**Hand-over note: arc-welding arm for frame builders**

I visited a seat-frame factory that welds steel tube and sheet by hand. They need a floor-standing six-axis arc-welding robot arm with a hollow wrist, because a torch cable hung outside the arm snags in their frames. Two integrators want the same. Plan for 800 a year.

What it must do:
- Payload 4 kg, its centre up to 100 mm beyond the tool face. Reach 1,410 mm, from the waist axis to the wrist centre.
- Carry a 4 kg wire feeder on the arm as well.
- Repeat within ±0.05 mm.
- Turn at 140°/s or more on every axis, and 380°/s at the tool's own twist. The waist covers at least 300°, the tool a full turn.
- Survive an emergency stop that triples the payload's weight, and a snagged supply hose that pulls 250 N on its holder.
- Weigh 170 kg at most, for the customers' small cranes.

What it must fit:
- Torch cable, 40 mm thick. Torch mount with a 62 mm spigot and six M4 screws on a 90 mm circle.
- Floor plates with four M12 threads on a 295 mm square.
- Our present cabinet: six 220 V servo drives, none above 1.5 kW, and 24 V for brakes.
- Welding current of 350 A at 60% duty, and gas in a 6 mm hose. All supplies arrive at the base.

Conditions:
- Spatter and grinding dust all day.
- ISO 10218-1, with hard stops on the three main axes.
- A damaged cable inside the arm must be changed on site, with the joints left assembled.

The arm should sell for about 9,000 dollars without its cabinet. We are a foundry with a machine shop. We cannot grind gear teeth, and there is no money for steel casting moulds.

# The design

**What the shoulder has to hold**

The hardest static case is the arm stretched level. From the shoulder axis to the flange is 580 + √(165² + 650²) + 218 = 1,469 mm. The payload, 100 mm further out, asks 4 × 9.81 × 1.57 = 62 Nm. The feeder, about 0.74 m out, asks 29 Nm. I estimate the links and their drives at 308 Nm. That makes about 400 Nm.

The cabinet caps the motor at 1.5 kW, which gives 5 Nm up to 2,860 rpm. Through 105:1, at 0.78 for losses, it holds 410 Nm and turns the arm at 160°/s at 2,800 rpm. An 81:1 reducer gives only 316 Nm, and a 750 W motor on 105:1 only 197 Nm. So the shoulder gets the largest motor and the slower ratio, with little to spare. One more kilogram at the elbow costs 5.7 Nm, so everything above the shoulder has to be light.

**A wrist open on one side**

The 40 mm torch cable must reach the tool through the last axis. A forked wrist would guide it between two cheeks. The one cheek I need is 32 mm thick and starts 38 mm from the middle plane, so a fork would be at least 140 mm wide and need a second bearing. I carry the wrist from one side. The cable then lies in the open on the middle plane, where it can be reached from the side.

**Eight lines through a turning waist**

Welding cable, gas hose and six motor and encoder lines must cross the waist. A loop outside would hang almost half a metre of each line in the spatter. I use a hollow cycloidal reducer, 32.54:1, with the motor beside it on a 41:87 spur pair. In the reducer's 50 mm hollow stands a fixed steel tube, 48 by 45, with an acetal liner over each mouth. The lines fill 43% of its bore (squared diameters 873, over 45²). Each has 520 mm free, where 170° of robot cable at 360° a metre needs 472.

The total is 69:1, so the waist reaches 259°/s at 2,980 rpm. I estimate the stretched arm's inertia at 57 kg·m², and the peak of 830 Nm brings it to full speed in about 0.3 s.

**Shoulder and elbow**

Both use solid cycloidal reducers with their own main bearings, bolted between the castings. The lower arm hangs on six M14 screws at 46 mm radius. At the 1,030 Nm peak each must hold 3.7 kN by friction, and hardened washers keep the heads off the aluminium.

The lower arm is a hollow box of about 118 by 82 mm with walls of 7 to 10 mm, beside the turret. It cranks back at the elbow, so that the forearm's roll axis lies in the waist's plane. The same peak bends its closed part with about 13 MPa (1,030 Nm on 82,000 mm³).

The elbow has a 750 W motor on 81:1, rated 155 Nm. I estimate that the forearm and payload, held level, ask 130.

**Roll, bend and twist**

*Roll.* A 400 W motor drives a strain-wave gearbox, 50:1, and a 44:104 spur pair. The wheel sits on a hub with a 108 mm bore in a crossed-roller bearing. Inside stands an acetal tube with 50 mm clear for the torch cable. The wrist's four leads coil round that tube. Laid straight from clamp to clamp, they would be pulled tight as the forearm rolls 150° either way. The roll cover carries the drive, and is open behind the coil, 140 mm wide. A 6 mm coil cover, let in flush, closes the opening and holds the tube. With a roll cover in one piece, the drive would come off at every change of the coil, and the mesh would have to be set again.

*Bend.* A motor on the joint itself would be 88 mm long and block the axis where the twist motor's leads must pass. It would also hang 0.65 kg a third of a metre further out. So a 100 W motor sits in the forearm's root, and a belt (28:42) drives a hollow strain-wave reducer, 80:1. The leads go through its middle as flat cables, and take the movement as a clock spring. The wrist and payload ask about 20 Nm of the rated 27.

*Twist.* A second 100 W motor, with 50:1 and a 54:90 pair, turns a spindle with a 45 mm bore. The pinion is split into two halves, turned against each other to take out play at the tool.

**Castings from sand, gears without grinding**

Twelve housings and covers are sand cast, as steel moulds are ruled out. Deep walls have 1.1° of draft, and the long hollows have cores. Base and turret are ductile iron: their weight loads no axis against gravity. The other ten are aluminium A356. In iron they would weigh over two and a half times as much, and two extra kilograms at the elbow already use up the shoulder's margin. Both reducer seats of the lower arm are milled in one set-up, so that the two axes stay parallel.

All six gear designs are 42CrMo4, bought hardened and tempered and hobbed last on their finished bores or seats. A quench after hobbing would distort teeth that we cannot grind. Shafts and rings are turned; plates and brackets are laser-cut.

**Stops and snags**

The waist's stop is a steel blade, 20 mm thick, that hangs through the turret's floor and meets a lug in the base at 171°. It is meant to bend: ½ × 57 × 4.52² = 580 J. It then lifts out under the hood. I estimate that it starts to yield near 930 Nm at the waist, above the motor's peak of 830. Polyurethane buffers and a steel block stop shoulder and elbow.

The hose bracket is 6 mm steel. A pull of 250 N at its tip, 75 mm out from the side cover, gives 120 MPa (18.8 Nm on 156 mm³).

**Bought parts, cabling and sealing**

Motors with brakes and absolute encoders, reducers, bearings, belt, seals and connectors are bought. To hold the price, two motor sizes are used twice. Two corrugated conduits carry the lines through the lower arm. The harness parts at couplings in the turret's side box, the elbow box and the forearm's root, and one end of each length passes every bore on its way. Gaskets close the forearm and wrist, and lip seals and O-rings the grease rooms.

**Building and servicing it**

The waist's centre gear is screwed to the reducer's loose input sleeve before its bearing goes on, because the bearing covers the screws. Then the turret takes its reducer and goes on the base, and the cable tube comes up from below. Wrist, forearm and elbow are built on the bench, and hung on the lower arm last. In service, the couplings are reached behind screwed covers.

**Check against the brief**

- Reach: met, 160 + 580 + 670.6 = 1,410.6 mm.
- Payload and feeder: to be tested. On estimated masses they ask about 400 of 410 Nm, and the torch cable's own weight comes on top. This is the arm's tightest point: parts and cable must be weighed before release, and the castings lightened if the sum passes 410 Nm. A heavier feeder must stand beside the robot.
- Speed: met on five axes; the slowest does 160°/s, and 140°/s takes at most 2,800 of the rated 3,000 rpm. The ratio gives the twist 427°/s, but even 380°/s takes 5,280 rpm, which the motor's maker must confirm. The elbow motor runs at up to 4,000 rpm and the wrist's three at up to 5,900, so their heating is to be tested.
- Range: met, 340° at the waist and 440° at the tool.
- Repeatability: not shown. With the wrist bent square, the roll pair's 0.04 mm of play at 78 mm radius can move the flange, 218 mm out, by 0.11 mm; 0.10 is allowed. The waist pair's 0.15 mm at 65 mm radius, divided by the reducer's 32.54, can move the stretched arm's flange by 0.12 mm. Both pinions must be split like the twist's, and the arm then tested.
- Emergency stop: not shown. The tripled payload asks about 520 of 1,030 Nm at the shoulder and 45 of 56 at the bend, but the arm's own mass is slowed too: with all weights tripled, they ask 1,200 and 60. Both sums must be redone with it, and either joint may need a larger reducer. The castings are to be tested, above all the lower arm's open ends.
- Snagged hose: 120 MPa in the bracket, which yields at 235; the side cover behind it is to be pull-tested.
- Mass: to be weighed; about 150 kg is expected.
- Torch cable: it passes, with 45 mm at the narrowest; its bend at the wrist's full 130° is to be tested. About half a metre of it lies open beside the forearm; if it snags there in the customers' frames, a guard must be added. Torch mount: met, a 62 mm recess and six M4 on 90 mm. Floor plate: met, four M12 on a 295 mm square.
- Cabinet: met, six 220 V motors with 24 V brakes, none above 1.5 kW.
- Welding supply: terminals rated 400 A and a 95 mm² cable; its heating in the tube is to be tested. Gas: met, a 6 mm line with unions at both ends. Both enter at the base, as do power and signals. The feeder's bracket and control lead aren't in the model yet and must be added.
- Dust and spatter: to be tested.
- ISO 10218-1: to be assessed together with the cabinet.
- Hard stops: fitted on the three main axes; the blade, the buffers and the block need a crash test. Roll, bend and twist have none, so their leads rely on the controller's limits.
- Cable change on site: to be tried. For the four leads through the roll axis, the feeder with its bracket, the torch cable, the torch tube and the coil cover come off, and the drive stays in mesh. The opening has a radius of 70 mm, and the farthest corner of the coil's two clamps lies 69 from its centre. The coil reaches 46 mm from the roll axis, and the opening's nearest edge is at 53. The leads of J3 and J4 cross the coil cover: they are unplugged first, and these axes zeroed again by their pins. The reach to both clamps, one of them with its screws 85 mm deep, and the stiffness of the roll cover round its opening are to be tried.
- Price: not costed; quotes for 800 a year must be set against the 9,000 dollars. Sand patterns, hobbed gears and repeated motors serve it.

Two risks remain. The forearm's motor bulge and the hood may hold shrinkage voids, so the first castings are to be sectioned. The waist reducer's 50 mm hollow must be confirmed on the supplier's drawing before ordering.

design.py (build123d, millimetres) builds the pieces and their assembly, and ends with product, the parts list, where each made piece names the folder of its shop programs. Its other words: bodies: what moves as one, the first standing still; joins: how the copies of a body hold; joints: a tree, each at 0 in the pose drawn; couples: gears, screws, belts and cables; cables: drawn only; order: each copy with the way it comes from, and how far; show: about six seconds of the product at work; stands: false if it is held, hung or bolted down; mounted: what a wall, door or bench holds; yearly: how many are made in a year; spec: the ratings, loads, sizes and flows of such a product; drives: what moves each axis; tools: tool points with their payload; unit: two parts of one bought reducer or screw. Part 1 of 5:

FILE: design.py
"""Six-axis hollow-wrist arc-welding robot: 4 kg payload, 1410 mm reach."""

import math
from functools import cache
from typing import NamedTuple

from build123d import *


# ---------------------------------------------------------------- axes and pose
SHOULDER_X, SHOULDER_Z = 160, 440
ARM_LENGTH, ELBOW_OFFSET, FOREARM_LENGTH, WRIST_LENGTH = 580, 165, 650, 218
WAIST_POSE, SHOULDER_POSE, ELBOW_POSE, BEND_POSE = 21, -43, 6, 8

# One frame a link: x forward, y to the robot's left, z up when the robot stands at its zeros.
ANCHOR_DEPTH = 15  # the anchor bolts reach this far into the floor plate
TURRET = Pos(0, 0, ANCHOR_DEPTH)
BASE = TURRET * Rot(0, 0, -WAIST_POSE)
ARM = TURRET * Pos(SHOULDER_X, 0, SHOULDER_Z) * Rot(0, SHOULDER_POSE, 0)
ELBOW = ARM * Pos(0, 0, ARM_LENGTH) * Rot(0, ELBOW_POSE, 0)
FOREARM = ELBOW * Pos(0, 0, ELBOW_OFFSET)
WRIST = FOREARM * Pos(FOREARM_LENGTH, 0, 0) * Rot(0, BEND_POSE, 0)
J2, J3, J4, J5 = (SHOULDER_X, SHOULDER_Z), (0, ARM_LENGTH), (0, ELBOW_OFFSET), (FOREARM_LENGTH, 0)

FIT, WIDE_FIT = 0.04, 0.12  # comes off the diameter of a pilot or shaft; of the largest pilots
PRESS = 0.02  # of a dowel in its hole
RUN = 0.1  # between the moving parts of a bought unit
LEAD = 0.5  # lead-in chamfer
RAMP = (2, 30)  # depth and angle of the lead-in that an O-ring enters
ZERO_HOLE = (4, 5)  # reamed in pairs across a joint, where the two pins of a gauge find its zero
BACKLASH = 0.05  # of a gear's module
DRAFT, WALL_DRAFT = 1.5, 1.1
SHEET, PLATE = 3, 6  # a plate that is tapped M4 to M6 is the thicker one
GASKET, FOAM = (1, 0.8), (1.5, 1)  # thickness as cut and as squeezed


def slope(a, b):
    return math.degrees(math.atan2(b[1] - a[1], b[0] - a[0]))


def between(a, b, share):
    return tuple(p + (q - p) * share for p, q in zip(a[:2], b[:2]))


def belt_centres(pitch, teeth, length):
    straight, step = length - pitch * sum(teeth) / 2, pitch * (teeth[1] - teeth[0]) / math.pi
    return (straight + math.sqrt(straight**2 - 2 * step**2)) / 4


# ---------------------------------------------------------------- base (heights z; rear x)
DRUM_D, DRUM_TOP, DRUM_WALL = 308, 161, 7
FOOT_PITCH, FOOT_H, FOOT_TIP, RIB_TOP = 295, 25, 232, 48
ANCHOR_HOLE, WASHER_D, WASHER_T = 18, 48, 5
DECK_UNDER, DECK_SEAT, DECK_WEB, DECK_BOSS_D = 96, 112, (101, 110), 180
DRAIN_D, DECK_DRAINS = 8, [(x, y) for x in (-80, 80) for y in (-80, 80)]
BOX_REAR, BOX_HALF, BOX_TOP = -270, 107, 149
PANEL_HALF, PANEL_Z = 101, (4, 144)
HATCH_X, HATCH_TOP, HATCH = -212, 152, (66, 116)
CELL, CELL_Y, BOARD_Y, BOARD_SIZE, BOARD_T, STANDOFF_H = (26, 50), -25, 33, (58, 42), 1.6, 8
BOARD_HOLES, BOARD_PLUGS = [(x, y) for x in (-25, 25) for y in (-17, 17)], [(-21, 0), (19, 0)]
SOCKET_SPOTS, TERMINAL_SPOT, GAS_INLET = [(-24, 100), (-24, 48)], (62, 74), (70, 118)
SOCKET_PITCHES = (103, 83)  # sizes 16B for power and 10B for signals, so that neither takes the other's plug
EARTH_SPOTS, DECK_EARTH, EARTH_WASHER_T = [(66, 28), (46, 28)], (-54, 54), 0.7  # outside for the site's bonding, inside for the PE core, and under the deck
HARNESS_POST, J1_MARK_ANGLE = (-186, 59), 54  # x and top of the posts under the hatch
J1_DRAIN_ANGLE, J1_DRAIN_R, J1_DRAIN_Z = 100, 70, 103.5  # the grease's way out
BLADE_ANGLE, BLADE_R, BLADE_T, BLADE_STEM, BLADE_BAR, BLADE_SEAT, BLADE_PITCH = 166, 124, 20, (22, 76), (86, 18), 195, 68
J1_OVERRUN, LUG_TOP, SIGHT_ANGLE, SIGHT_Z = 171, 146, 115, 130

# ---------------------------------------------------------------- J1: hollow cycloidal reducer behind a spur pair
J1_CARRIER_D, J1_PILOT_D, J1_CASE_D, J1_FLANGE_T, J1_TOP = 160, 182, 222, 22, 180
J1_HOLLOW = 50  # the RV-50C's hollow shaft, which the cable tube passes
J1_MODULE, J1_TEETH, J1_REDUCTION = 1.5, (41, 87), 32.54  # the motor rides on the case
J1_MOTOR_ANGLE, J1_MOTOR_Z = 116, 238
J1_CENTRES = J1_MODULE * sum(J1_TEETH) / 2
J1_MOTOR = (J1_CENTRES * math.cos(math.radians(J1_MOTOR_ANGLE)), J1_CENTRES * math.sin(math.radians(J1_MOTOR_ANGLE)))
GEAR_Z, GEAR_PILOT_D, GEAR_BORE = (186, 200), 66, 57
J1_BEARING, J1_BEARING_Z, J1_SEAL = (65, 85, 10), 203, (48, 72, 8)
TUBE_D, TUBE_FOOT, TUBE_TOP, TUBE_PILOT_D, TUBE_LAND_D, TUBE_RING_Z, HARNESS_BORE = J1_SEAL[0], 86, 228, 55, 60, 101, 45
# A liner snaps over each mouth of the tube. Its groove lies so far from the tube's end, and has sloped flanks, so that the seal's lip rides through it both ways
LINER_D, LINER_LIP, LINER_SKIRT, LINER_PLAY, SNAP_SPAN, SNAP_DEPTH, SNAP_ANGLE = 52, 3, 5, 0.1, (2, 5.5), 0.4, 25
DOME_LOW, DOME_BORE, J1_PLUG_SPOT = 212, 59, (-66, 4)

# ---------------------------------------------------------------- turret
PLATE_D, PLATE_Z, TURRET_PARTING, TURRET_WALL, TUB_RIM, DOME_TOP = 342, (164, 190), 184, 7, 284, 225
TUB_NEAR, TUB_REAR, TAIL_REAR, TAIL_FAR, TAIL_UNDER, SIDE_FACE = -62, -167, -214, 44, 172, -174
TUB = [(TUB_REAR, TUB_NEAR, 12), (36, TUB_NEAR, 12), (36, 134, 22), (14, 156, 22), (-112, 156, 22), (TUB_REAR, 84, 22)]
TUB_DRAINS = [(-132, -36), (-112, 98), (21, 120)]
POST_X, POST_Y, POST_CLAMP_Z = (-110, -94), -32, 295  # the post that the harness is clamped to under the hood
POINTER_SPOT, GAUGE_PADS = (161, 0), (36, 104)
HOOD_TOP, HOOD_WALL, HOOD_FOOT, EAR_D = 406, 4, 6, 26
HOOD_ROOF = [(-122, -56, 22), (31, -56, 22), (31, 131, 24), (11, 151, 24), (-101, 151, 24), (-122, 105, 24)]
HOOD_EARS = [(-188, -49), (-188, 30), (-150, 125), (-48, 167), (47, 100)]
SIDE_BOX = [(-101, 196, 4), (-92, 188, 4), (48, 188, 10), (113, 230, 6), (113, 280, 5), (15, 311, 12), (-57, 295, 3), (-62, TUB_RIM, 2), (-101, TUB_RIM, 3)]
SIDE_SLOPE, SIDE_SLOPE_AT = -slope(SIDE_BOX[5], SIDE_BOX[4]), between(*SIDE_BOX[4:6], 0.5)
SIDE_WINDOW = [(-84, 200, 10), (42, 200, 10), (97, 236, 10), (97, 272, 10), (14, 297, 10), (-50, 274, 10), (-84, 272, 10)]
SIDE_SPOTS = [(-93, 277), (-92, 197), (46, 194), (106, 233), (106, 275), (14, 304)]
GAS_OUTLET, UNION_D, UNION_HOLE, HOSE_D = (-70, 262), 12, 12.2, 6
EYEBOLT_SPOT, EYEBOLT_STUD = (-84, -88), (10, 17)
FAR_EYEBOLT_SPOT, FRONT_EYEBOLT_SPOT, FRONT_EYEBOLT_Z = (-96, 169), (SHOULDER_X, 5), 505  # the three eyes stand round the centre of mass
FRONT_EYEBOLT_STUD = (8, 12)  # a swivel eye, tightened by a key: a fixed ring could not be turned so close to the shoulder's boss
UPRIGHT_FOOT, UPRIGHT_HEAD, UPRIGHT_BASE, UPRIGHT_TOP = (46, 136, -24, 80), (78, 238, -72, -12), 188, 392
J2_PORT = (120, 300)
BOSS_D, BOSS_FAR, J2_MOTOR_WALL = 200, -8, 23
J2_STOP = [(100, 236, 0), (146, 252, 3), (130, 286, 3), (100, 278, 0)]
HUB_RIB_MOUTH, HUB_RIB_ROOMS = -32, [((80, 116, 291, 318), -92), ((83, 113, 278, 304), -62)]  # the stepped hollow in the rib under the hub: x and z of each step, and its floor
TERMINAL_Y, TERMINAL_Z, BRACKET_BEND, BRACKET_BAR, BRACKET_STEM = -26, 214, 90, (96, 26), (26, 63)


class Cycloidal(NamedTuple):
    """A solid-shaft cycloidal reducer; the levels are y of the link that holds its case."""

    output: float
    flange: tuple
    back: float
    motor: float
    carrier_d: float
    body_d: float
    case_d: float
    pilot_d: float
    seal: tuple
    ratio: int


RV40 = Cycloidal(-118, (-97, -77), -55, 15, 128, 146, 190, 160, (35, 50, 8), 105)
RV20 = Cycloidal(-68, (-42, -24), -7, 30, 96, 112, 145, 124, (30, 42, 7), 81)

# ---------------------------------------------------------------- lower arm (lateral levels y; lengths z)
ARM_HALF, ARM_OUTER, ARM_INNER, ARM_PARTING, ARM_WALL = 59, -203, -121, -126, 7
HUB2_R, HUB2_FACE, HUB2_SKIRT, HUB2_SEAT = 95, -145, -106, -133
HUB3_R, HUB3_FACE, HUB3_SKIRT, HUB3_SEAT = 75, -100, -49, -89
BEAM_Z, WINDOW_Z = (150, 420), 130
HOLLOW_FLOOR, SEAT_DEPTH, CASE_ROOM = 5.5, 3, 1  # the cast floor and the milled one over a reducer's output face, and the room round its case
BUFFER_PAD, BUFFER_SPOTS, BUFFER = 71, [(-118, 146), (-116, 440)], (26, 19)
REAR_PAD, REAR_BUFFER_SPOT, J2_REAR_STOP, J3_STOP = -84, (-131, 175), -99, 82  # the last two: where a buffer meets its pad
J2_PLUG_SPOT, J3_PLUG_SPOT, ARM_EARTH = (-32, 0), (0, ARM_LENGTH - 28), (-40, 512)
SADDLE_SPOTS, SADDLE_PLATE_T = [(-8, 186), (-8, 394)], 4
ARM_FIXTURE = [(-8, 196), (-8, 384)]  # holes through the beam that bolt the casting down for boring
ARM_CLAMP_SPOT, ARM_CLAMP_PAD, ARM_CLAMP_ACCESS = (-12, 398), -134, 11  # in the tunnel; its screw is reached through a hole under the upper saddle plate
SADDLE_BORE, SADDLE_T, SADDLE_SPAN = 26, 2, 48
STOP_PAD, STOP_Y, STOP_Z = -74, (-90, -62), 614

# ---------------------------------------------------------------- elbow housing and J4 (lengths x)
RING_D, RING_REAR, RING_FRONT, RING_WALL, LOBE_R, LOBE_FRONT = 216, 112, 208.5, 7, 52, 185
J3_BOSS_D, J3_MOTOR_WALL = 152, 18
ELBOW_BOX = [(83, 160, 4), (143, 84, 4), (163, 71, 4), (181, 71, 4), (181, 271, 4), (83, 271, 4)]
ELBOW_FACE, ELBOW_BOX_BACK, ELBOW_RAISED = -170, -112, -188
ELBOW_RAISE = [(92, 186, 14), (148, 114, 12), (171, 114, 12), (171, 259, 14), (92, 259, 14)]
ELBOW_SPOTS, BAR_SPOTS = [(89, 265), (175.5, 265), (174, 78)], [(89, 163), (143, 94)]
CONDUIT_SLOPE, CONDUIT_AT, CONDUIT_Y, CONDUIT_D, CONDUIT_PITCH = slope(*ELBOW_BOX[:2]), between(*ELBOW_BOX[:2], 0.6), -146, 21, 30
GLAND_THREAD, GLAND_COLLAR = (25, 1.5, 10), (29, 7)
BAR_T, BOX_WALL = 4, 7
J4_MARK = (-114, ELBOW_OFFSET - 18)  # the face and the height of the elbow's zero mark
# J4: a strain wave gearbox in the lobe drives a spur pair, whose wheel sits on a hollow hub in a crossed-roller bearing.
# The cover that carries the gearbox swings on a dowel until the mesh has 0.04 of play, and is then screwed tight
J4_MODULE, J4_TEETH, J4_REDUCTION, J4_GEAR, J4_WEB, J4_ANGLE, J4_CLOSED = 1.5, (44, 104), 50, (151, 163), (156, 162), -42, 0.15
J4_CENTRES = J4_MODULE * sum(J4_TEETH) / 2 - J4_CLOSED
J4_MOTOR = (J4_CENTRES * math.cos(math.radians(J4_ANGLE)), ELBOW_OFFSET + J4_CENTRES * math.sin(math.radians(J4_ANGLE)))
J4_BEARING, J4_BEARING_X, J4_WALL, J4_RING = (140, 175, 16), 184, 174, (165, 198, 4)
J4_BORE, J4_COLLAR_D, J4_CIRCLE, J4_HUB = 108, 148, 125, (140, 213)
J4_GEARBOX_D, J4_GEARBOX_FACE, J4_OUTPUT_D, J4_PINION, J4_PINION_BORE, ROLL_COVER_T = 79, 143, 50, (150, 164), 16, 10
TORCH_BORE, TORCH_TUBE_D, TORCH_FLANGE, NECK_WALL_X = 50, 53, (76, 3), 279.5
# The wrist's four leads cross J4 side by side, in a coil round the torch tube. Over the axis's range its radius goes from 37 to 51, and it would
# close on the tube only at 460 degrees. Its angles count from +y toward +z
COIL_R, COIL_START, COIL_END, COIL_LUG, COIL_LEAD_IN = 43, 73, -900, (139, 147), 62
COIL_COVER_D, COIL_WINDOW_D, COIL_COVER_SPOT = 158, 140, (-10, ELBOW_OFFSET + 14)  # off the axis, so that the window also bares the elbow's clamp
# The leads of J3 to J6, power and encoder: their diameters, their push-pull couplings (diameter, mated length, bore), and the ports by which they leave the elbow box
ARM_LEADS, COUPLINGS, BUNDLE_COUPLINGS = [(6.5, 5), (5.5, 5.5), (5, 4), (5, 4)], [(13, 46, 6.5), (10, 42, 5.5)], [(22, 50, 13), (18, 50, 12)]
MOTOR_PORT_D, MOTOR_PORTS, WRIST_PORT_D, WRIST_PORT, WRIST_PORT_Y = 18, [(100, 231), (100, 253)], 26, (134, 236), -99

# ---------------------------------------------------------------- forearm and J5 (lengths x; lateral levels y)
FLANGE_D, FLANGE_REAR, FLANGE_FRONT, NECK_D, NECK_ROOM, NECK_FRONT = 202, 210, 223, 148, 228, 286
FORE_MARK, FORE_MARK_PITCH = ((FLANGE_REAR + FLANGE_FRONT) / 2, J4_MARK[1] - ELBOW_OFFSET), 20
ROOT_REAR, ROOT_HALF, ROOT_FAR, BEAM_FAR, FORE_FACE, FORE_PARTING, FORE_WALL, TIP_R = 253, 88, -36, -72, -122, -118, 5, 48
CAP_REAR, CAP_JOINT, CAP_TOP, COVER_T, COVER_TOP = 596, -98, -123, 4, -143
COVER = [(258, -83, 4), (338, -83, 12), (379, -54, 4), (382, -38, 3), (450, 14, 20), (533, -1, 5), (533, 56, 5), (388, 83, 20), (258, 83, 4)]
COVER_ROOT = [(258.5, -82.5, 6), (338, -82.5, 12), (378, -54, 8), (381, 82.5, 8), (258.5, 82.5, 6)]
COVER_CROWN = [(268, -64, 5), (329, -64, 8), (363, -40, 8), (364, 72, 5), (268, 72, 5)]
COVER_RIB = [(372, -8, 0), (419, 26, 12), (413, 63, 12), (372, 82, 0)]
COVER_EARS = [(373, 75), (371, -50)]
ROOT_WINDOW = [(265, -62, 6), (279, -76, 6), (332, -76, 6), (358, -56, 6), (362, -34, 6), (420, 12, 8), (424, 54, 8), (366, 64, 4), (362, 79, 4), (274, 79, 4), (274, 68, 3), (265, 62, 4)]
BEAM_WINDOW = [(452, 26, 6), (514, 12, 6), (514, 46, 6), (452, 58, 6)]
J5_PITCH, J5_TEETH, J5_BELT_LENGTH, J5_BELT, J5_MOTOR_Z = 3, (28, 42), 780, (-102.5, -96.5), 56.5
J5_CENTRES = belt_centres(J5_PITCH, J5_TEETH, J5_BELT_LENGTH)
J5_MOTOR = (FOREARM_LENGTH - math.sqrt(J5_CENTRES**2 - J5_MOTOR_Z**2), J5_MOTOR_Z)
J5_FLANGE, J5_OUTPUT, J5_CASE_D, J5_OUTPUT_D, J5_REDUCTION = (-84, -74), -56, 80, 62, 80
J5_HUB_D, J5_HUB_END, J5_BORE, J5_LEDGE, J5_PLATE_T, SLEEVE_SEAT_D = 32, -97, 19, -84, 4, 26
DUCT_Y, SHIELD_SPOTS = -115, [(585, 2), (585, 24)]
# Beyond the forearm's root the J6 leads are flat. They lie under the belt's plane and cross it between the strands, so that the belt lifts off over them.
# Their clamps, their rise and the guard's post are measured from J5 along the belt
FLAT_T, FLAT_W, FORE_POSTS, FORE_POST_Y, FLAT_RISE = 2, 9, (-270, -165), -83, -52
FORE_POST_W, FORE_POST_BOSS_D = 22, 8
GUARD_Y, GUARD_T, GUARD_HALF, GUARD_POST, GUARD_SPOTS = -107, 2, 13, (-44, -31), [(-37.5, -8), (-37.5, 8)]

# ---------------------------------------------------------------- wrist and J6 (lengths x; lateral levels y)
WRIST_OUTER, WRIST_INNER, WRIST_FLAT, WRIST_HUB_R, WRIST_HALF = -70, -38, -55, 48, 36
BARREL_D, BARREL, GEAR_LOBE_R, GEARBOX_REAR = 108, (148, 199), 39, 120
POD, POD_Z, POD_END, POD_WALL, POD_FLANGE, POD_BOSS_D = (60, 62), -69, 5, 4, (68, 70, 5), 8
SPOUT, SPOUT_X = [(-55, -78, 8), (-26, -78, 0), (-26, -37, 0), (-55, -37, 3)], (103, 142)  # takes the J6 leads from the wrist arm to the pod
# The flat leads cross J5 as a clock spring in the wrist arm's hub: 2.4 turns on a spool that stands with the forearm. They bend no tighter than
# 8 times their thickness, and would let the axis turn 180 degrees either way. Their angles count from +x toward +z
SPOOL_D, SPOOL_ROOM_D, SPOOL_FLOOR, SPOOL_WASHER_T, SPOOL_SLOT, SPOOL_EXIT, SPRING_END = 32, 82, -49, 1, 5, 225, 65
WRIST_POST, WRIST_COVER_T, MOUTH_X, MOUTH_FLOOR = (80, -51), 2, (108, 120), -48  # the post: how far from the spring's end, and its top; the leads' way into the pod
J6_MODULE, J6_TEETH, J6_REDUCTION, J6_GEAR = 1, (54, 90), 50, (182, 192)
PINION_BORE, PINION_T, J6_SPREAD = 12, (J6_GEAR[1] - J6_GEAR[0]) / 2, 0.085  # each half of the pinion is turned so far against its own flanks of the ring gear
J6_MOTOR = (0, -J6_MODULE * sum(J6_TEETH) / 2)
J6_BEARING, J6_BEARING_X, J6_SEAL, PINION_FLOOR = (60, 76, 8), 162, (60, 70, 4), 178
GEARBOX_D, GEARBOX_FACE, GEARBOX_PILOT, GEARBOX_OUTPUT_D = 53, 167, 38, 30
J6_BORE, SPINDLE_END, GEAR_WEB, GEAR_COVER_T, REAR_SEAL_X = 45, 190, 4, 6, 151
CLAMP_GAP = 0.2  # left beside a bearing ring, so that the screws bear on the ring
TOOL_FLANGE_D, TOOL_FLANGE_T, TOOL_PILOT, TOOL_CIRCLE = 104, 12, (62, 6), 90


class Motor(NamedTuple):
    """An AC servo with brake and absolute encoder; lengths run back from the mounting face."""

    frame: float
    notch: float
    flange: float
    pilot: float
    spigot: float
    circle: float
    stator: float
    brake: float
    encoder: float
    shaft: float
    shaft_length: float
    key: float
    plugs: tuple  # the threads of the power socket and the encoder socket


SERVO_110 = Motor(110, 18, 12, 95, 5, 130, 112, 144, 160, 19, 55, 6, (17, 12))
SERVO_80 = Motor(80, 15, 10, 70, 3, 90, 70, 108, 124, 19, 35, 6, (17, 12))
SERVO_60 = Motor(60, 10, 8, 50, 3, 70, 75, 108, 130, 14, 30, 5, (17, 12))
SERVO_40 = Motor(40, 7.5, 6, 30, 2.5, 46, 48, 72, 88, 8, 25, 3, (12, 8))


class Clamp(NamedTuple):
    """A split cable clamp that stands on z = 0. The leads run along x, each through its bore (diameter, y, z), which is a slot for a flat one; the screws (d, length) stand at their y."""

    size: tuple
    bores: list
    screw: tuple
    spots: tuple
    slot: float = 0


WELD_D, BUNDLES, EARTH_D = 18, (13, 12), 3.5
HARNESS_CLAMP = Clamp((14, 160, 30), [(d, y, 15) for d, y in ((WELD_D, 56), (HOSE_D, 73), (8, 16), (6, 26), (8, -5), (6, 5), (BUNDLES[0], -47), (BUNDLES[1], -31))], (5, 40), (-17, 38))
WELD_CLAMP = Clamp((14, 42, 28), [(WELD_D, 0, 14)], (5, 35), (-15, 15))
BUNDLE_CLAMP = Clamp((14, 42, 22), [(BUNDLES[0], 11.5, 11), (BUNDLES[1], -11.5, 11)], (5, 30), (0,))
MOTOR_CLAMP = Clamp((12, 36, 15), [(8, -12, 8.4), (6, 12, 8.4)], (4, 20), (0,))
ARM_CLAMP = Clamp((20, 58, 32), [(CONDUIT_D, 15, 16), (CONDUIT_D, -15, 16), (EARTH_D, -7, 4)], (6, 40), (0,))
ROLL_CLAMP = Clamp((12, 20, 23), [(d, 0, z) for d, z in zip(ARM_LEADS[3] + ARM_LEADS[2], (4, 9, 14, 19))], (3, 30), (-6.5, 6.5))
FLAT_CLAMP = Clamp((10, 20, 8), [(FLAT_T, -4, z) for z in (3, 3 + FLAT_T)], (3, 14), (5,), FLAT_W)

# Thread: pitch, clearance hole, head, hexagon key.
METRIC = {3: (0.5, 3.4, 5.5, 2.5), 4: (0.7, 4.5, 7, 3), 5: (0.8, 5.5, 8.5, 4), 6: (1, 6.6, 10, 5), 8: (1.25, 9, 13, 6), 10: (1.5, 11, 16, 8), 12: (1.75, 13.5, 18, 10), 14: (2, 15.5, 21, 12)}
WASHERS = {10: (10.5, 20, 2), 14: (15, 28, 2.5)}  # ISO 7089, 300 HV
CORD, GROOVE = 2.5, (1.95, 3.4)  # O-ring, squeezed 22%; depth and width of its groove
AXES = {"X": Vector(1, 0, 0), "Y": Vector(0, 1, 0), "Z": Vector(0, 0, 1)}


# ================================================================ sketches and features
def way_of(way):
    return AXES[way[1]] * (1 if way[0] == "+" else -1)


def spot(axis, level, u=0, v=0):
    """A point at that level along an axis; u and v are the other two coordinates, in the order x, y, z."""
    return Vector({"X": (level, u, v), "Y": (u, level, v), "Z": (u, v, level)}[axis[-1]])


def seat(way, level=0, at=(0, 0), clock=0):
    """A place whose z points that way."""
    return Plane(spot(way, level, *at), AXES["Y" if way[1] == "X" else "X"], way_of(way)).location * Rot(0, 0, clock)


def paper(axis, level):
    return {"X": Plane.YZ.offset(level), "Y": Plane.XZ.offset(-level), "Z": Plane.XY.offset(level)}[axis]


def polar(radius, angles, at=(0, 0)):
    return [(at[0] + radius * math.cos(math.radians(a)), at[1] + radius * math.sin(math.radians(a))) for a in angles]


def bolt_circle(d, count, start=0, at=(0, 0)):
    return polar(d / 2, [start + 360 * k / count for k in range(count)], at)


class Round(NamedTuple):
    """A circle that an outline runs round; its other points are corners (u, v, radius)."""

    u: float
    v: float
    r: float


def disc(d, at=(0, 0)):
    return [Round(*at, d / 2)]


def rect(u0, u1, v0, v1, r=0):
    return [(u0, v0, r), (u1, v0, r), (u1, v1, r), (u0, v1, r)]


def centred(w, h, r=0, at=(0, 0)):
    return rect(at[0] - w / 2, at[0] + w / 2, at[1] - h / 2, at[1] + h / 2, r)


def sketch(outline, inset=0):
    """The face inside a counter-clockwise outline of lines and tangent arcs, moved in by inset."""
    if len(outline) == 1:
        return Face(Wire.make_circle(outline[0].r - inset, Plane((outline[0].u, outline[0].v, 0))))
    sides = []
    for a, b in zip(outline, outline[1:] + outline[:1]):
        ra, rb = (p.r if isinstance(p, Round) else 0 for p in (a, b))
        run = Vector(b[0] - a[0], b[1] - a[1])
        normal = run.normalized().rotate(Axis.Z, -math.degrees(math.acos((ra - rb) / run.length)))
        sides.append((normal, normal.dot(Vector(a[0], a[1])) + ra - inset))
    bends = []
    for point, (n0, k0), (n1, k1) in zip(outline, sides[-1:] + sides, sides):
        turn = n0.cross(n1).Z
        if isinstance(point, Round):
            r, centre = point.r - inset, Vector(point.u, point.v)
            middle = n0.rotate(Axis.Z, math.degrees(math.atan2(turn, n0.dot(n1))) % 360 / 2)
        else:
            sign = math.copysign(1, turn)
            r = sign * max(point[2] - sign * inset, 1) if point[2] else 0
            centre = Vector((k0 - r) * n1.Y - (k1 - r) * n0.Y, (k1 - r) * n0.X - (k0 - r) * n1.X) / turn
            middle = (n0 + n1).normalized()
        bends.append((centre + n0 * r, centre + middle * r, centre + n1 * r))
    curves = []
    for bend, after in zip(bends, bends[1:] + bends[:1]):
        if (bend[0] - bend[2]).length > 1e-6:
            curves.append(Edge.make_three_point_arc(*bend))
        if (bend[2] - after[0]).length > 1e-6:
            curves.append(Edge.make_line(bend[2], after[0]))
    return Face(Wire(curves))


def lump(outline, axis, start, end, inset=0, draft=0, edge=0, heel=0, top=None):
    """An outline drawn out along an axis. It narrows toward its end by draft, or runs into the outline top; edge rounds its end and heel its start."""
    with BuildPart() as part:
        first = paper(axis, start) * sketch(outline, inset)
        if draft or top:
            last = paper(axis, end) * sketch(top or outline, inset + abs(end - start) * math.tan(math.radians(draft)))
            loft([first, last], ruled=True)
        else:
            extrude(first, abs(end - start), AXES[axis] * math.copysign(1, end - start))
        for radius, level in ((edge, end), (heel, start)):
            if radius:
                fillet(edges_at(part, axis, level), radius)
    return part.part


def edges_at(part, axis, level):
    return [e for e in part.edges() if all(abs((e @ t).dot(AXES[axis]) - level) < 1e-4 for t in (0, 0.4, 1))]


def pad(*sizes, place=Location(), blend=0, **more):
    """Adds a lump; blend is the radius of the fillet where it meets what is there."""
    add(place * lump(*sizes, **more))
    if blend:
        fillet(edges(Select.NEW), blend)


def parted(outline, axis, parting, ends, edge=0, blend=0):
    """Adds an outline that narrows both ways from a mould's parting."""
    add(lump(outline, axis, parting, ends[0], draft=WALL_DRAFT, edge=edge) + lump(outline, axis, parting, ends[1], draft=WALL_DRAFT, edge=edge))
    if blend:
        fillet(edges(Select.NEW), blend)


def taper(depth):
    return depth * math.tan(math.radians(WALL_DRAFT))


def pocket(*sizes, place=Location(), **more):
    add(place * lump(*sizes, **more), mode=Mode.SUBTRACT)


def lathe_points(profile):
    """(radius, z) round a turned section, from its corners (diameter, z) and chamfered corners (diameter, z, chamfer)."""
    corners, points = [Vector(p[0] / 2, p[1]) for p in profile], []
    for k, (corner, given) in enumerate(zip(corners, profile)):
        beside = (corners[k - 1], corners[(k + 1) % len(corners)]) if len(given) > 2 else ()
        points += [corner + (other - corner).normalized() * given[2] for other in beside] or [corner]
    return [(p.X, p.Y) for p in points]


def half_section(profile):
    return Face(Wire.make_polygon([(r, 0, z) for r, z in lathe_points(profile)]))


def turned(profile, mode=Mode.ADD):
    revolve(half_section(profile), Axis.Z, mode=mode)


def sleeve(bore, outside, z0, z1, edge=0.3):
    return [(bore, z0, edge), (outside, z0, edge), (outside, z1, edge), (bore, z1, edge)]


def gear_sketch(module, teeth, backlash):
    """Involute teeth of 20 degrees, one of them on +x."""
    pitch_r, angle = module * teeth / 2, math.radians(20)
    base_r, root_r, tip_r = pitch_r * math.cos(angle), pitch_r - 1.25 * module, pitch_r + module
    involute = lambda a: math.tan(a) - a
    half = lambda r: (math.pi * module / 2 - backlash) / (2 * pitch_r) + involute(angle) - involute(math.acos(min(base_r / r, 1)))
    at = lambda r, a: Vector(r * math.cos(a), r * math.sin(a))
    radii, step, curves = (root_r, pitch_r - 0.3 * module, tip_r), 2 * math.pi / teeth, []
    for a in (k * step for k in range(teeth)):
        rise, fall = [at(r, a - half(r)) for r in radii], [at(r, a + half(r)) for r in reversed(radii)]
        curves += [Edge.make_three_point_arc(*rise), Edge.make_line(rise[2], fall[0]), Edge.make_three_point_arc(*fall), Edge.make_line(fall[2], at(root_r, a + step - half(root_r)))]
    return Face(Wire(curves))


def hobbed(module, teeth, z0, z1):
    """Cuts the teeth into the blank."""
    gaps = Face(Wire.make_circle(module * (teeth / 2 + 3)), [gear_sketch(module, teeth, BACKLASH * module).outer_wire()])
    extrude(Pos(0, 0, z0) * gaps, z1 - z0, (0, 0, 1), mode=Mode.SUBTRACT)


# Toothed belts by pitch: pitch line above the pulley, groove width, groove depth, thickness of the back.
HTD = {3: (0.38, 2, 1.25, 1.2)}


def pulley_d(pitch, teeth):
    return round(pitch * teeth / math.pi - 2 * HTD[pitch][0], 2)


def grooved(pitch, teeth, z0, z1):
    """Cuts the round-bottomed belt grooves."""
    _, width, depth, _ = HTD[pitch]
    floor = pulley_d(pitch, teeth) / 2 - depth + width / 2
    groove = lump([Round(floor, 0, width / 2), (floor + depth, -width / 2, 0), (floor + depth, width / 2, 0)], "Z", z0, z1)
    add([Rot(0, 0, 360 * k / teeth) * groove for k in range(teeth)], mode=Mode.SUBTRACT)


KEY_RISE = {3: 1.2, 5: 2, 6: 2.5}  # DIN 6885 keys by width: height above the shaft


def keyway_to(bore, key):
    return bore / 2 + KEY_RISE[key] + 0.3


def keyway(bore, key, z0, z1):
    pocket(rect(0, keyway_to(bore, key), -key / 2, key / 2), "Z", z0, z1)


def keyed(shaft, key, z0, z1):
    pad(rect(0, shaft / 2 + KEY_RISE[key], (FIT - key) / 2, (key - FIT) / 2), "Z", z0, z1)


class Hole(NamedTuple):
    """A line of a piece's hole table. way points out of its mouth. kind: drill, tap, bore (flat-bottomed), fit (H7, with a lead-in, or a ramp for an O-ring) or ream."""

    at: Vector
    way: Vector
    d: float
    depth: float
    kind: str
    through: bool = False
    ramp: bool = False
    fine: float = 0
    tip: float = 140  # the drill's point

    @property
    def pitch(self):
        return self.fine or METRIC[self.d][0]

    @property
    def core(self):
        """The drill's diameter."""
        return self.d - self.pitch if self.kind == "tap" else round(self.d - 0.16, 1) if self.kind == "ream" else self.d

    @property
    def finished(self):
        """How deep the hole has its full diameter; a tap runs two pitches past a wall."""
        return self.depth + self.through * (2 * self.pitch if self.kind == "tap" else 0.5)

    @property
    def drilled(self):
        return self.finished + (1.6 * self.pitch if self.kind == "tap" else 1 if self.kind == "ream" else 0)

    @property
    def turned_round(self):
        """A plain through hole, drilled from its other end."""
        return self._replace(at=self.at - self.way * self.depth, way=-self.way)

    @property
    def point(self):
        return self.core / 2 / math.tan(math.radians(self.tip / 2))

    def solid(self):
        deep, angle = RAMP if self.ramp else (LEAD, 45)
        wall = [(self.d + 2 * deep * math.tan(math.radians(angle)), 0), (self.d, -deep)] if self.kind == "fit" else [(self.d, 0.5)]
        steps = {"tap": [(self.d, -self.finished), (self.core, -self.finished), (self.core, -self.drilled)], "ream": [(self.d, -self.drilled)]}.get(self.kind, [(self.d, -self.finished)])
        floor = (0, -self.finished) if self.kind in ("bore", "fit") else (0, -self.drilled - self.point)
        return Plane(self.at, z_dir=self.way).location * Solid.revolve(half_section([(0, wall[0][1]), *wall, *steps, floor]), 360, Axis.Z)


def hole(kind, way, level, at, d, depth, through=False, ramp=False):
    return Hole(spot(way, level, *at), way_of(way), d, depth, kind, through or kind == "drill", ramp)


def radial(kind, angle, radius, z, d, depth):
    """A hole that points at the z axis, made with a twist drill."""
    return Hole(*seen_from(Location(), Rot(0, 0, angle) * seat("+X", radius, (0, z))), d, depth, kind, tip=118)


def seen_from(piece, place):
    """Where a place in the product lies in a piece's coordinates, and which way its z points."""
    local = piece.inverse() * place
    return local.position, local.z_axis.direction


def machined(table):
    for kinds in (("bore", "fit"), ("drill", "tap", "ream")):
        if cutters := [h.solid() for h in table if h.kind in kinds]:
            add(cutters, mode=Mode.SUBTRACT)


def threads(table):
    return [{"male": False, "d": h.d, "pitch": h.pitch, "from": h.at, "to": h.at - h.way * h.depth} for h in table if h.kind == "tap"]


class Screws:
    """Like screws whose heads bear at one level of a frame, on the side way, and that pass through grip before they enter their thread.
    With washers, level and grip are the piece's own, and the heads stand a washer higher."""

    sets = []

    def __init__(self, body, frame, way, level, spots, d, length, grip, head="Screw", washers=False):
        self.lift = WASHERS[d][2] if washers else 0
        self.body, self.d, self.length, self.grip, self.piece = body, d, length, grip + self.lift, f"{head} M{d}x{length}"
        self.places = [frame * seat(way, level, at) * Pos(0, 0, self.lift) for at in spots]
        self.washers = [f"Washer M{d}-{k + 1}" for k in range(len(spots) * washers)]
        before = sum(len(s.places) for s in Screws.sets if s.piece == self.piece)
        self.names = [f"{self.piece}-{before + k + 1}" for k in range(len(spots))]
        Screws.sets.append(self)

    def holes(self, piece, kind, d, below, depth, through):
        return [Hole(*seen_from(piece, p * Pos(0, 0, -below)), d, depth, kind, through) for p in self.places]

    def clear(self, piece, sunk=0, below=0):
        """Clearance holes in a piece, counterbored if the heads are sunk."""
        (_, clearance, head, _), below = METRIC[self.d], below + self.lift
        return self.holes(piece, "drill", clearance, below, self.grip - below, True) + (self.holes(piece, "bore", math.ceil(head + 0.5), -sunk, sunk, False) if sunk else [])

    def tapped(self, piece, through=0):
        """Tapped holes in a piece: blind, or through a wall of that thickness."""
        return self.holes(piece, "tap", self.d, self.grip, through or self.length - self.grip + 1.6 * METRIC[self.d][0], bool(through))


class Dowels:
    """Pins across a joint face at one level of a frame: pressed half their length into the piece behind it, a slip fit in the piece on the side way."""

    sets = []

    def __init__(self, body, frame, way, level, spots, d, length, host):
        self.body, self.d, self.length, self.host, self.piece = body, d, length, host, f"Dowel {d}x{length}"
        self.places = [frame * seat(way, level, at) for at in spots]
        before = sum(len(s.places) for s in Dowels.sets if s.piece == self.piece)
        self.names = [f"{self.piece}-{before + k + 1}" for k in range(len(spots))]
        Dowels.sets.append(self)

    def pressed(self, piece):
        return [Hole(*seen_from(piece, p), self.d - PRESS, self.length / 2, "ream") for p in self.places]

    def slipped(self, piece):
        return [Hole(*seen_from(piece, p * Rot(180, 0, 0)), self.d + FIT, self.length / 2 + 1, "ream") for p in self.places]


# ================================================================ where the pieces lie
J1_MOTOR_AT = TURRET * seat("-Z", J1_MOTOR_Z, J1_MOTOR, -90)
J1_PINION_AT = TURRET * seat("+Z", 0, J1_MOTOR, J1_MOTOR_ANGLE)
CENTRE_GEAR_AT, BLADE_AT = TURRET * Rot(0, 0, J1_MOTOR_ANGLE), TURRET * Rot(0, 0, BLADE_ANGLE) * seat("+X", BLADE_R - BLADE_T / 2, (0, BLADE_SEAT))
J1_ROTOR_AT = J1_PINION_AT * seat("-Z", J1_MOTOR_Z)
LINERS_AT = [BASE * seat("-Z", TUBE_FOOT), BASE * seat("+Z", TUBE_TOP)]
J2_AT, J3_AT = TURRET * seat("+Y", 0, J2), ELBOW * seat("+Y")
J2_CARRIER_AT, J3_CARRIER_AT = ARM * seat("+Y"), ARM * seat("+Y", 0, J3)
J2_MOTOR_AT, J3_MOTOR_AT = J2_AT * seat("-Z", RV40.motor, clock=-90), J3_AT * seat("-Z", RV20.motor)
ROLL_AT, BEND_AT, TWIST_AT = FOREARM * seat("+X"), FOREARM * seat("+Y", 0, J5), WRIST * seat("+X")
ROLL_COVER_X = RING_REAR - ROLL_COVER_T
ROLL_COVER_AT, ROLL_GEAR_AT = ELBOW * seat("+X", ROLL_COVER_X), ROLL_AT * Rot(0, 0, J4_ANGLE)
J4_GEARBOX_AT = ELBOW * seat("+X", 0, J4_MOTOR, J4_ANGLE)
J4_MOTOR_AT, J4_PINION_AT = J4_GEARBOX_AT * Pos(0, 0, ROLL_COVER_X), J4_GEARBOX_AT * Rot(0, 0, 180 / J4_TEETH[0])
BELT_RUN = FOREARM * Pos(FOREARM_LENGTH, 0, 0) * Rot(0, -slope(J5_MOTOR, J5), 0)
GUARD_AT, SLEEVE_AT = BELT_RUN * seat("-Y", GUARD_Y), BELT_RUN * seat("+Y")
SPRING_R = ((SPOOL_D + 2 * FLAT_T) / 2 + 0.2, (SPOOL_ROOM_D - 2 * FLAT_T) / 2 - 0.2)  # between the two leads, at the spring's ends
SPRING_OUT = WRIST * Rot(0, 90 - SPRING_END, 0) * Pos(0, 0, SPRING_R[1])  # x runs along the leads where they leave the spring
J5_PLATE_AT = FOREARM * seat("-Y", J5_LEDGE, J5_MOTOR)
J5_MOTOR_AT = J5_PLATE_AT
J5_OUTPUT_AT = WRIST * seat("+Y")
GEARBOX_AT = WRIST * seat("+X", 0, J6_MOTOR)
J6_PINION_AT = GEARBOX_AT * Rot(0, 0, 90)
J6_MOTOR_AT = GEARBOX_AT * Pos(0, 0, GEARBOX_REAR) * Rot(0, 0, 90)
PANEL_FACE, TAIL_FACE, SIDE_COVER_FACE = BOX_REAR - PLATE, TAIL_REAR - PLATE, SIDE_FACE - PLATE
PANEL_AT, HATCH_AT = BASE * seat("+X", PANEL_FACE), BASE * seat("+Z", HATCH_TOP, (HATCH_X, 0))
SOCKETS_AT = [BASE * seat("-X", PANEL_FACE, at) for at in SOCKET_SPOTS]
TERMINALS_AT = [BASE * seat("-X", PANEL_FACE, TERMINAL_SPOT, 90), TURRET * seat("-X", TAIL_FACE, (TERMINAL_Y, TERMINAL_Z), 90)]
TAIL_PLATE_AT, SIDE_COVER_AT = TURRET * seat("+X", TAIL_FACE), TURRET * seat("-Y", SIDE_FACE)
BOARD_AT = HATCH_AT * seat("-Z", SHEET - STANDOFF_H, (0, BOARD_Y))
CELL_AT = HATCH_AT * seat("-Z", 0, (0, CELL_Y), 90)
BRACKET_AT = TURRET * seat("-Y", SIDE_COVER_FACE, SIDE_SLOPE_AT, -SIDE_SLOPE) * Pos(2, -24, 0)
BRACKET_ROOT = -BRACKET_BAR[1] / 2 - 4
STEM_AT = BRACKET_AT * Pos(0, BRACKET_ROOT, 2 * PLATE) * Rot(-BRACKET_BEND, 0, 0) * Pos(0, 0, -2 * PLATE)
UNIONS_AT = [BASE * seat("-X", PANEL_FACE, GAS_INLET), TURRET * seat("-Y", SIDE_COVER_FACE, GAS_OUTLET)]
SADDLE_PLATES_AT = [ARM * seat("-Y", ARM_OUTER, at) for at in SADDLE_SPOTS]
SADDLES_AT = [STEM_AT * Pos(0, -31, PLATE) * Rot(0, 0, 90), *(p * Pos(0, 0, SADDLE_PLATE_T) for p in SADDLE_PLATES_AT), ELBOW * seat("-Y", ELBOW_RAISED, (129, 224), 50)]
TURRET_CONDUIT_AT = TURRET * Pos(SIDE_SLOPE_AT[0], CONDUIT_Y, SIDE_SLOPE_AT[1]) * Rot(0, SIDE_SLOPE, 0) * Pos(12, 0, 0)
ELBOW_CONDUIT_AT = ELBOW * Pos(CONDUIT_AT[0], CONDUIT_Y, CONDUIT_AT[1]) * Rot(0, 180 - CONDUIT_SLOPE, 0)
CONDUIT_SPOTS, J2_PORT_D = [(-CONDUIT_PITCH / 2, 0), (CONDUIT_PITCH / 2, 0)], 36  # the J2 motor's angled plugs pass its port
BAR_AT = ELBOW * seat("-Y", ELBOW_FACE - COVER_T)
STOP_AT = ARM * seat("-X", STOP_PAD, (sum(STOP_Y) / 2, STOP_Z))
BUFFERS_AT = [*(ARM * seat("+X", BUFFER_PAD, at) for at in BUFFER_SPOTS), ARM * seat("-X", REAR_PAD, REAR_BUFFER_SPOT)]

EYEBOLTS_AT = [TURRET * seat("+Z", TUB_RIM, EYEBOLT_SPOT, 35), TURRET * seat("+Z", TUB_RIM, FAR_EYEBOLT_SPOT)]
FRONT_EYEBOLT_AT = TURRET * seat("+Z", FRONT_EYEBOLT_Z, FRONT_EYEBOLT_SPOT)
HARNESS_CLAMP_AT = BASE * seat("+Z", HARNESS_POST[1], (HARNESS_POST[0], 0))
WELD_CLAMP_AT, BUNDLE_CLAMP_AT = (TURRET * seat(way, x, (POST_Y, POST_CLAMP_Z), turn) for way, x, turn in zip(("-X", "+X"), POST_X, (90, -90)))
MOTOR_CLAMPS_AT = [place * seat("-X", -SERVO_110.frame / 2 - 12, (0, -92), 90) for place in (J1_MOTOR_AT, J2_MOTOR_AT)]
ARM_CLAMP_AT = ARM * seat("-Y", ARM_CLAMP_PAD, ARM_CLAMP_SPOT, 90)
COIL_IN, COIL_OUT = (FOREARM * Rot(angle - 90, 0, 0) * Pos(0, 0, COIL_R) for angle in (COIL_START, COIL_END))  # y runs along the leads
ROLL_CLAMPS_AT = [COIL_IN * seat("-X", COIL_LUG[0], (-COIL_LEAD_IN, 0)), COIL_OUT * seat("-X", J4_HUB[1])]
FLAT_CLAMPS_AT = [BELT_RUN * seat("-Y", FORE_POST_Y, (x, -FLAT_CLAMP.bores[0][1])) for x in FORE_POSTS] + [SPRING_OUT * seat("+Y", WRIST_POST[1], (WRIST_POST[0], FLAT_CLAMP.bores[0][1]))]
UPRIGHT_LEAN = math.atan2(UPRIGHT_FOOT[3] - UPRIGHT_HEAD[3], UPRIGHT_TOP - UPRIGHT_BASE)
J2_PORT_AT = TURRET * Pos(J2_PORT[0], UPRIGHT_FOOT[3] - (J2_PORT[1] - UPRIGHT_BASE) * math.tan(UPRIGHT_LEAN), J2_PORT[1]) * Rot(math.degrees(UPRIGHT_LEAN) - 90, 0, 0)
FEET = [(x * FOOT_PITCH / 2, y * FOOT_PITCH / 2) for x in (-1, 1) for y in (-1, 1)]
J5_PLATE_SPOTS, BELT_TIGHT = [(-33, -11), (-33, 11), (33, 0)], 1.5  # the motor slides so far to tension its belt
FORE_COVER_AT, WRIST_GASKET_AT = FOREARM * Pos(0, -GASKET[1], 0), WRIST * seat("+Y", WRIST_INNER)
WRIST_COVER_AT = WRIST_GASKET_AT * Pos(0, 0, GASKET[1])
SADDLE_FEET = [(-SADDLE_SPAN / 2, 0), (SADDLE_SPAN / 2, 0)]


def motor_screws(body, place, motor, d, length):
    return Screws(body, place, "-Z", -motor.flange, bolt_circle(motor.circle, 4, 45), d, length, motor.flange)


def drum_radius(z):
    return DRUM_D / 2 - taper(z)


def clamp_screws(body, place, clamp):
    return Screws(body, place, "+Z", clamp.size[2], [(0, y) for y in clamp.spots], *clamp.screw, clamp.size[2])


def motor_sockets(motor):
    """Where the power plug and the encoder plug sit on a motor; on its side, the smaller stands on a boss, so that both leads leave at one height."""
    if motor is SERVO_40:
        return [seat("-Z", -motor.encoder, at, 180) for at in ((-7, 4.5), (-3.5, -9))]
    return [seat("-X", -motor.frame / 2 - 1.2 * (motor.plugs[0] - d), (u, -(motor.stator + motor.brake) / 2), 90) for d, u in zip(motor.plugs, (12, -12))]


# ================================================================ screws
# Screws in reducers and hubs are class 12.9, tightened to the reducer maker's torque, with hardened washers where they bear on aluminium.
# The earth screws go in dry, on toothed washers and spots masked from the paint; all others with thread locker, and plugs with thread sealant.
ANCHORS = Screws("base", BASE, "+Z", FOOT_H + WASHER_T, FEET, 12, FOOT_H + WASHER_T + ANCHOR_DEPTH, FOOT_H + WASHER_T)
J1_OUTPUT = Screws("base", BASE, "-Z", DECK_UNDER, bolt_circle(124, 9), 10, 30, DECK_SEAT - DECK_UNDER)
TUBE_SCREWS = Screws("base", BASE, "-Z", DECK_UNDER - 4, bolt_circle(72, 4, 45), 5, 12, 4)
PANEL_SCREWS = Screws("base", BASE, "-X", PANEL_FACE, [(y, z) for y in (-93, 0, 93) for z in (12, 137)], 5, 12, PLATE)
SOCKET_SCREWS = [Screws("base", p, "+Z", 4, [(u, v) for u in (-pitch / 2, pitch / 2) for v in (-16, 16)], 4, 10, 4) for p, pitch in zip(SOCKETS_AT, SOCKET_PITCHES)]
TERMINAL_SCREWS = [Screws(body, p, "+Z", 6, [(-24, 0), (24, 0)], 5, 10, 6) for body, p in zip(("base", "turret"), TERMINALS_AT)]
EARTH_SCREWS = [
    Screws(body, frame * seat(way, level, at), "+Z", EARTH_WASHER_T, [(0, 0)], 6, 8, EARTH_WASHER_T)
    for body, frame, way, level, at in (("base", BASE, "-X", PANEL_FACE, EARTH_SPOTS[0]), ("base", BASE, "+X", BOX_REAR, EARTH_SPOTS[1]), ("base", BASE, "-Z", DECK_UNDER, DECK_EARTH), ("arm", ARM, "-Y", HUB3_FACE, ARM_EARTH))
]
HARNESS_SCREWS = clamp_screws("base", HARNESS_CLAMP_AT, HARNESS_CLAMP)
J1_DRAIN = Screws("base", BASE * Rot(0, 0, J1_DRAIN_ANGLE), "+X", drum_radius(J1_DRAIN_Z), [(0, J1_DRAIN_Z)], 8, 8, 0, "Grease plug")
J1_MARK = Screws("base", BASE * Rot(0, 0, J1_MARK_ANGLE), "+X", drum_radius(139), [(0, 146)], 8, 8, 0, "Painted screw")
J1_SIGHT = Screws("base", BASE * Rot(0, 0, SIGHT_ANGLE), "+X", drum_radius(SIGHT_Z), [(0, SIGHT_Z)], 12, 8, 0, "Grease plug")
BLADE_SCREWS = Screws("turret", BLADE_AT, "+Y", BLADE_BAR[1], [(side * BLADE_PITCH / 2, BLADE_T / 2) for side in (-1, 1)], 10, 30, BLADE_BAR[1])
HATCH_SCREWS = Screws("base", HATCH_AT, "+Z", SHEET, [(x, y) for x in (-30, 30) for y in (-65, 65)], 4, 10, SHEET)
HOLDER_SCREWS = Screws("base", CELL_AT, "+Z", 3, [(-20, 0), (20, 0)], 3, 6, 3)
BOARD_SCREWS = Screws("base", BOARD_AT, "+Z", BOARD_T, BOARD_HOLES, 3, 6, BOARD_T)
SADDLE_SCREWS = [Screws(body, p, "+Z", SADDLE_T, SADDLE_FEET, 5, length, SADDLE_T + under, "Bright screw") for body, p, length, under in zip(("turret", "arm", "arm", "elbow"), SADDLES_AT, (8, 12, 12, 8), (0, SADDLE_PLATE_T, SADDLE_PLATE_T, 0))]

J1_CASE = Screws("turret", TURRET, "-Z", PLATE_Z[0] - J1_FLANGE_T, bolt_circle(208, 8, J1_MOTOR_ANGLE + 22.5), 8, 35, J1_FLANGE_T)
J1_POINTER = Screws("turret", TURRET, "-Z", PLATE_Z[0], [POINTER_SPOT], 10, 16, 0, "Painted screw")  # passes over the mark screw in the drum, to check J1 by eye
GEAR_SCREWS = Screws("waist input", TURRET, "+Z", GEAR_Z[0] + 8, bolt_circle(86, 6), 5, 14, 8)
J1_SET_SCREW = Screws("waist rotor", J1_PINION_AT, "-X", -(SERVO_110.shaft - FIT) / 2 - 8, [(0, 219)], 6, 8, 0, "Set screw")
J1_PLUG = Screws("turret", TURRET, "+Z", DOME_LOW, [J1_PLUG_SPOT], 8, 10, 0)  # closes the grease inlet
J1_MOTOR_SCREWS = motor_screws("turret", J1_MOTOR_AT, SERVO_110, 8, 25)
WELD_CLAMP_SCREWS, BUNDLE_CLAMP_SCREWS = clamp_screws("turret", WELD_CLAMP_AT, WELD_CLAMP), clamp_screws("turret", BUNDLE_CLAMP_AT, BUNDLE_CLAMP)
MOTOR_CLAMP_SCREWS = [clamp_screws("turret", place, MOTOR_CLAMP) for place in MOTOR_CLAMPS_AT]
HOOD_SCREWS = Screws("turret", TURRET, "+Z", TUB_RIM + HOOD_FOOT, HOOD_EARS, 6, 16, HOOD_FOOT, "Painted screw")
SIDE_SCREWS = Screws("turret", TURRET, "-Y", SIDE_COVER_FACE, SIDE_SPOTS, 4, 12, PLATE, "Button screw")
TAIL_SCREWS = Screws("turret", TURRET, "-X", TAIL_FACE, [(y, z) for y in (TUB_NEAR + 7, TAIL_FAR - 7) for z in (TAIL_UNDER + 8, TUB_RIM - 18)], 5, 12, PLATE)
BRACKET_SCREWS = Screws("turret", BRACKET_AT, "+Z", PLATE, [(-26, 0), (20, 0)], 5, 12, PLATE)
J2_CASE = Screws("turret", TURRET, "-Y", RV40.flange[0], bolt_circle(175, 16, 11.25, J2), 8, 35, RV40.flange[1] - RV40.flange[0])
J2_MOTOR_SCREWS = motor_screws("turret", J2_MOTOR_AT, SERVO_110, 8, 25)
J2_DRAW_BOLT = Screws("shoulder rotor", J2_AT, "-Z", RV40.output + 15, [(0, 0)], 6, 75, RV40.motor - SERVO_110.shaft_length - RV40.output - 15)
BOSS_PLUG = Screws("turret", TURRET, "+Z", SHOULDER_Z + BOSS_D / 2 - 1, [(SHOULDER_X, -32)], 10, 10, 0, "Grease plug")

J2_HUB_ANGLES, J3_HUB_ANGLES = (53, 90, 127), (-35, 0, 35)
J2_HUB_R, J3_HUB_R = 46, 35
J2_OUTPUT = Screws("arm", ARM, "-Y", HUB2_SEAT, polar(J2_HUB_R, [a + b for b in (0, 180) for a in J2_HUB_ANGLES]), 14, 40, RV40.output - HUB2_SEAT, "Painted screw", washers=True)
J3_OUTPUT = Screws("arm", ARM, "-Y", HUB3_SEAT, polar(J3_HUB_R, [a + b for b in (0, 180) for a in J3_HUB_ANGLES], J3), 10, 40, RV20.output - HUB3_SEAT, "Painted screw", washers=True)
J2_PLUG = Screws("arm", ARM, "-Y", HUB2_FACE, [J2_PLUG_SPOT], 10, 10, 0, "Grease plug")
J3_PLUG = Screws("arm", ARM, "-Y", HUB3_FACE, [J3_PLUG_SPOT], 10, 10, 0, "Grease plug")
STOP_SCREWS = Screws("arm", STOP_AT, "+Z", 14, [(0, -11), (0, 11)], 6, 25, 14)
ARM_PLUGS = Screws("arm", ARM, "+Y", ARM_INNER, ARM_FIXTURE, 6, 6, 0, "Grease plug")  # the saddle plates close these holes' other ends
ARM_CLAMP_SCREWS = clamp_screws("arm", ARM_CLAMP_AT, ARM_CLAMP)

J3_CASE = Screws("elbow", ELBOW, "-Y", RV20.flange[0], bolt_circle(134, 16, 11.25), 6, 30, RV20.flange[1] - RV20.flange[0])
NECK_PLUG = Screws("elbow", ELBOW, "+Y", RV20.motor, [(0, -49)], 8, 10, 0)  # closes the grease hole
NECK_SCREW = Screws("elbow", ELBOW, "-Y", RV20.flange[1] + 2, [(88, 14)], 6, 6, 0, "Painted screw")  # keeps the tapped hole for a hose clip clean
J3_MOTOR_SCREWS = motor_screws("elbow", J3_MOTOR_AT, SERVO_80, 6, 20)
J3_DRAW_BOLT = Screws("elbow rotor", J3_AT, "-Z", RV20.output + 15, [(0, 0)], 6, 60, RV20.motor - SERVO_80.shaft_length - RV20.output - 15)
J4_RING_SCREWS = Screws("elbow", ELBOW, "+X", J4_BEARING_X + J4_BEARING[2] + J4_RING[2], bolt_circle(184, 12, 15, J4), 4, 16, J4_RING[2])
J4_BEARING_PLUG = Screws("elbow", ELBOW, "+Z", ELBOW_OFFSET + RING_D / 2, [(J4_BEARING_X + J4_BEARING[2] / 2, 0)], 6, 6, 0, "Painted screw")  # closes the way to the bearing's grease groove
J4_GEAR_PLUG = Screws("elbow", ELBOW, "-Z", J4_MOTOR[1] - LOBE_R - 1, [(sum(J4_GEAR) / 2, J4_MOTOR[0])], 8, 8, 0, "Grease plug")  # the pinion is greased through its hole
J4_GEARBOX_SCREWS = Screws("elbow", J4_MOTOR_AT, "-Z", 0, bolt_circle(71, 4), 4, 20, ROLL_COVER_T)
J4_PINION_SCREWS = Screws("roll pinion", J4_PINION_AT, "+Z", J4_PINION[1], bolt_circle(32, 6), 5, 25, J4_PINION[1] - J4_PINION[0])
ROLL_COVER_EDGE = 5.5  # from its outline to its screws and its dowel
ROLL_COVER_SPOTS = polar(RING_D / 2 - ROLL_COVER_EDGE, (10, 70, 102, 134, 166, 198, 230), J4) + polar(LOBE_R - ROLL_COVER_EDGE, (15, -50, -115), J4_MOTOR)
ROLL_COVER_SCREWS = Screws("elbow", ELBOW, "-X", ROLL_COVER_X + 4.5, ROLL_COVER_SPOTS, 4, 16, ROLL_COVER_T - 4.5)
J4_MOTOR_SCREWS = motor_screws("elbow", J4_MOTOR_AT, SERVO_60, 4, 16)
TORCH_SCREWS = Screws("elbow", ELBOW, "-X", ROLL_COVER_X - TORCH_FLANGE[1], bolt_circle(66, 3, 30, J4), 4, 10, TORCH_FLANGE[1])
COIL_COVER_SCREWS = Screws("elbow", ELBOW, "-X", ROLL_COVER_X + PLATE - 2.5, bolt_circle((COIL_COVER_D + COIL_WINDOW_D) / 2, 6, 0, COIL_COVER_SPOT), 3, 6, 2.5)
ROLL_CLAMP_SCREWS = [clamp_screws(body, place, ROLL_CLAMP) for body, place in zip(("elbow", "forearm"), ROLL_CLAMPS_AT)]
ELBOW_SCREWS = Screws("elbow", ELBOW, "-Y", ELBOW_FACE - COVER_T, ELBOW_SPOTS, 4, 12, COVER_T, "Button screw")
BAR_SCREWS = Screws("elbow", BAR_AT, "+Z", BAR_T, BAR_SPOTS, 4, 16, BAR_T + COVER_T, "Bright screw")

J4_OUTPUT = Screws("forearm", FOREARM, "-X", J4_WEB[0], bolt_circle(J4_CIRCLE, 12), 5, 70, J4_HUB[1] - J4_WEB[0])
FORE_MARK_SCREWS = Screws("forearm", FOREARM, "-Y", J4_MARK[0], [(FORE_MARK[0], FORE_MARK[1] + side * FORE_MARK_PITCH / 2) for side in (-1, 1)], 3, 6, 0)  # keep the holes for the zeroing gauge clean
J5_PLATE_SCREWS = Screws("forearm", J5_PLATE_AT, "+Z", J5_PLATE_T, J5_PLATE_SPOTS, 4, 12, J5_PLATE_T)
J5_MOTOR_SCREWS = motor_screws("forearm", J5_MOTOR_AT, SERVO_40, 3, 10)
J5_SET_SCREW = Screws("bend rotor", J5_MOTOR_AT, "-X", -(SERVO_40.shaft - FIT) / 2 - 5, [(0, 7.5)], 3, 5, 0, "Set screw")
J5_FIXED = Screws("forearm", FOREARM, "+Y", J5_FLANGE[1], bolt_circle(72, 8, 22.5, J5), 3, 16, J5_FLANGE[1] - J5_FLANGE[0])
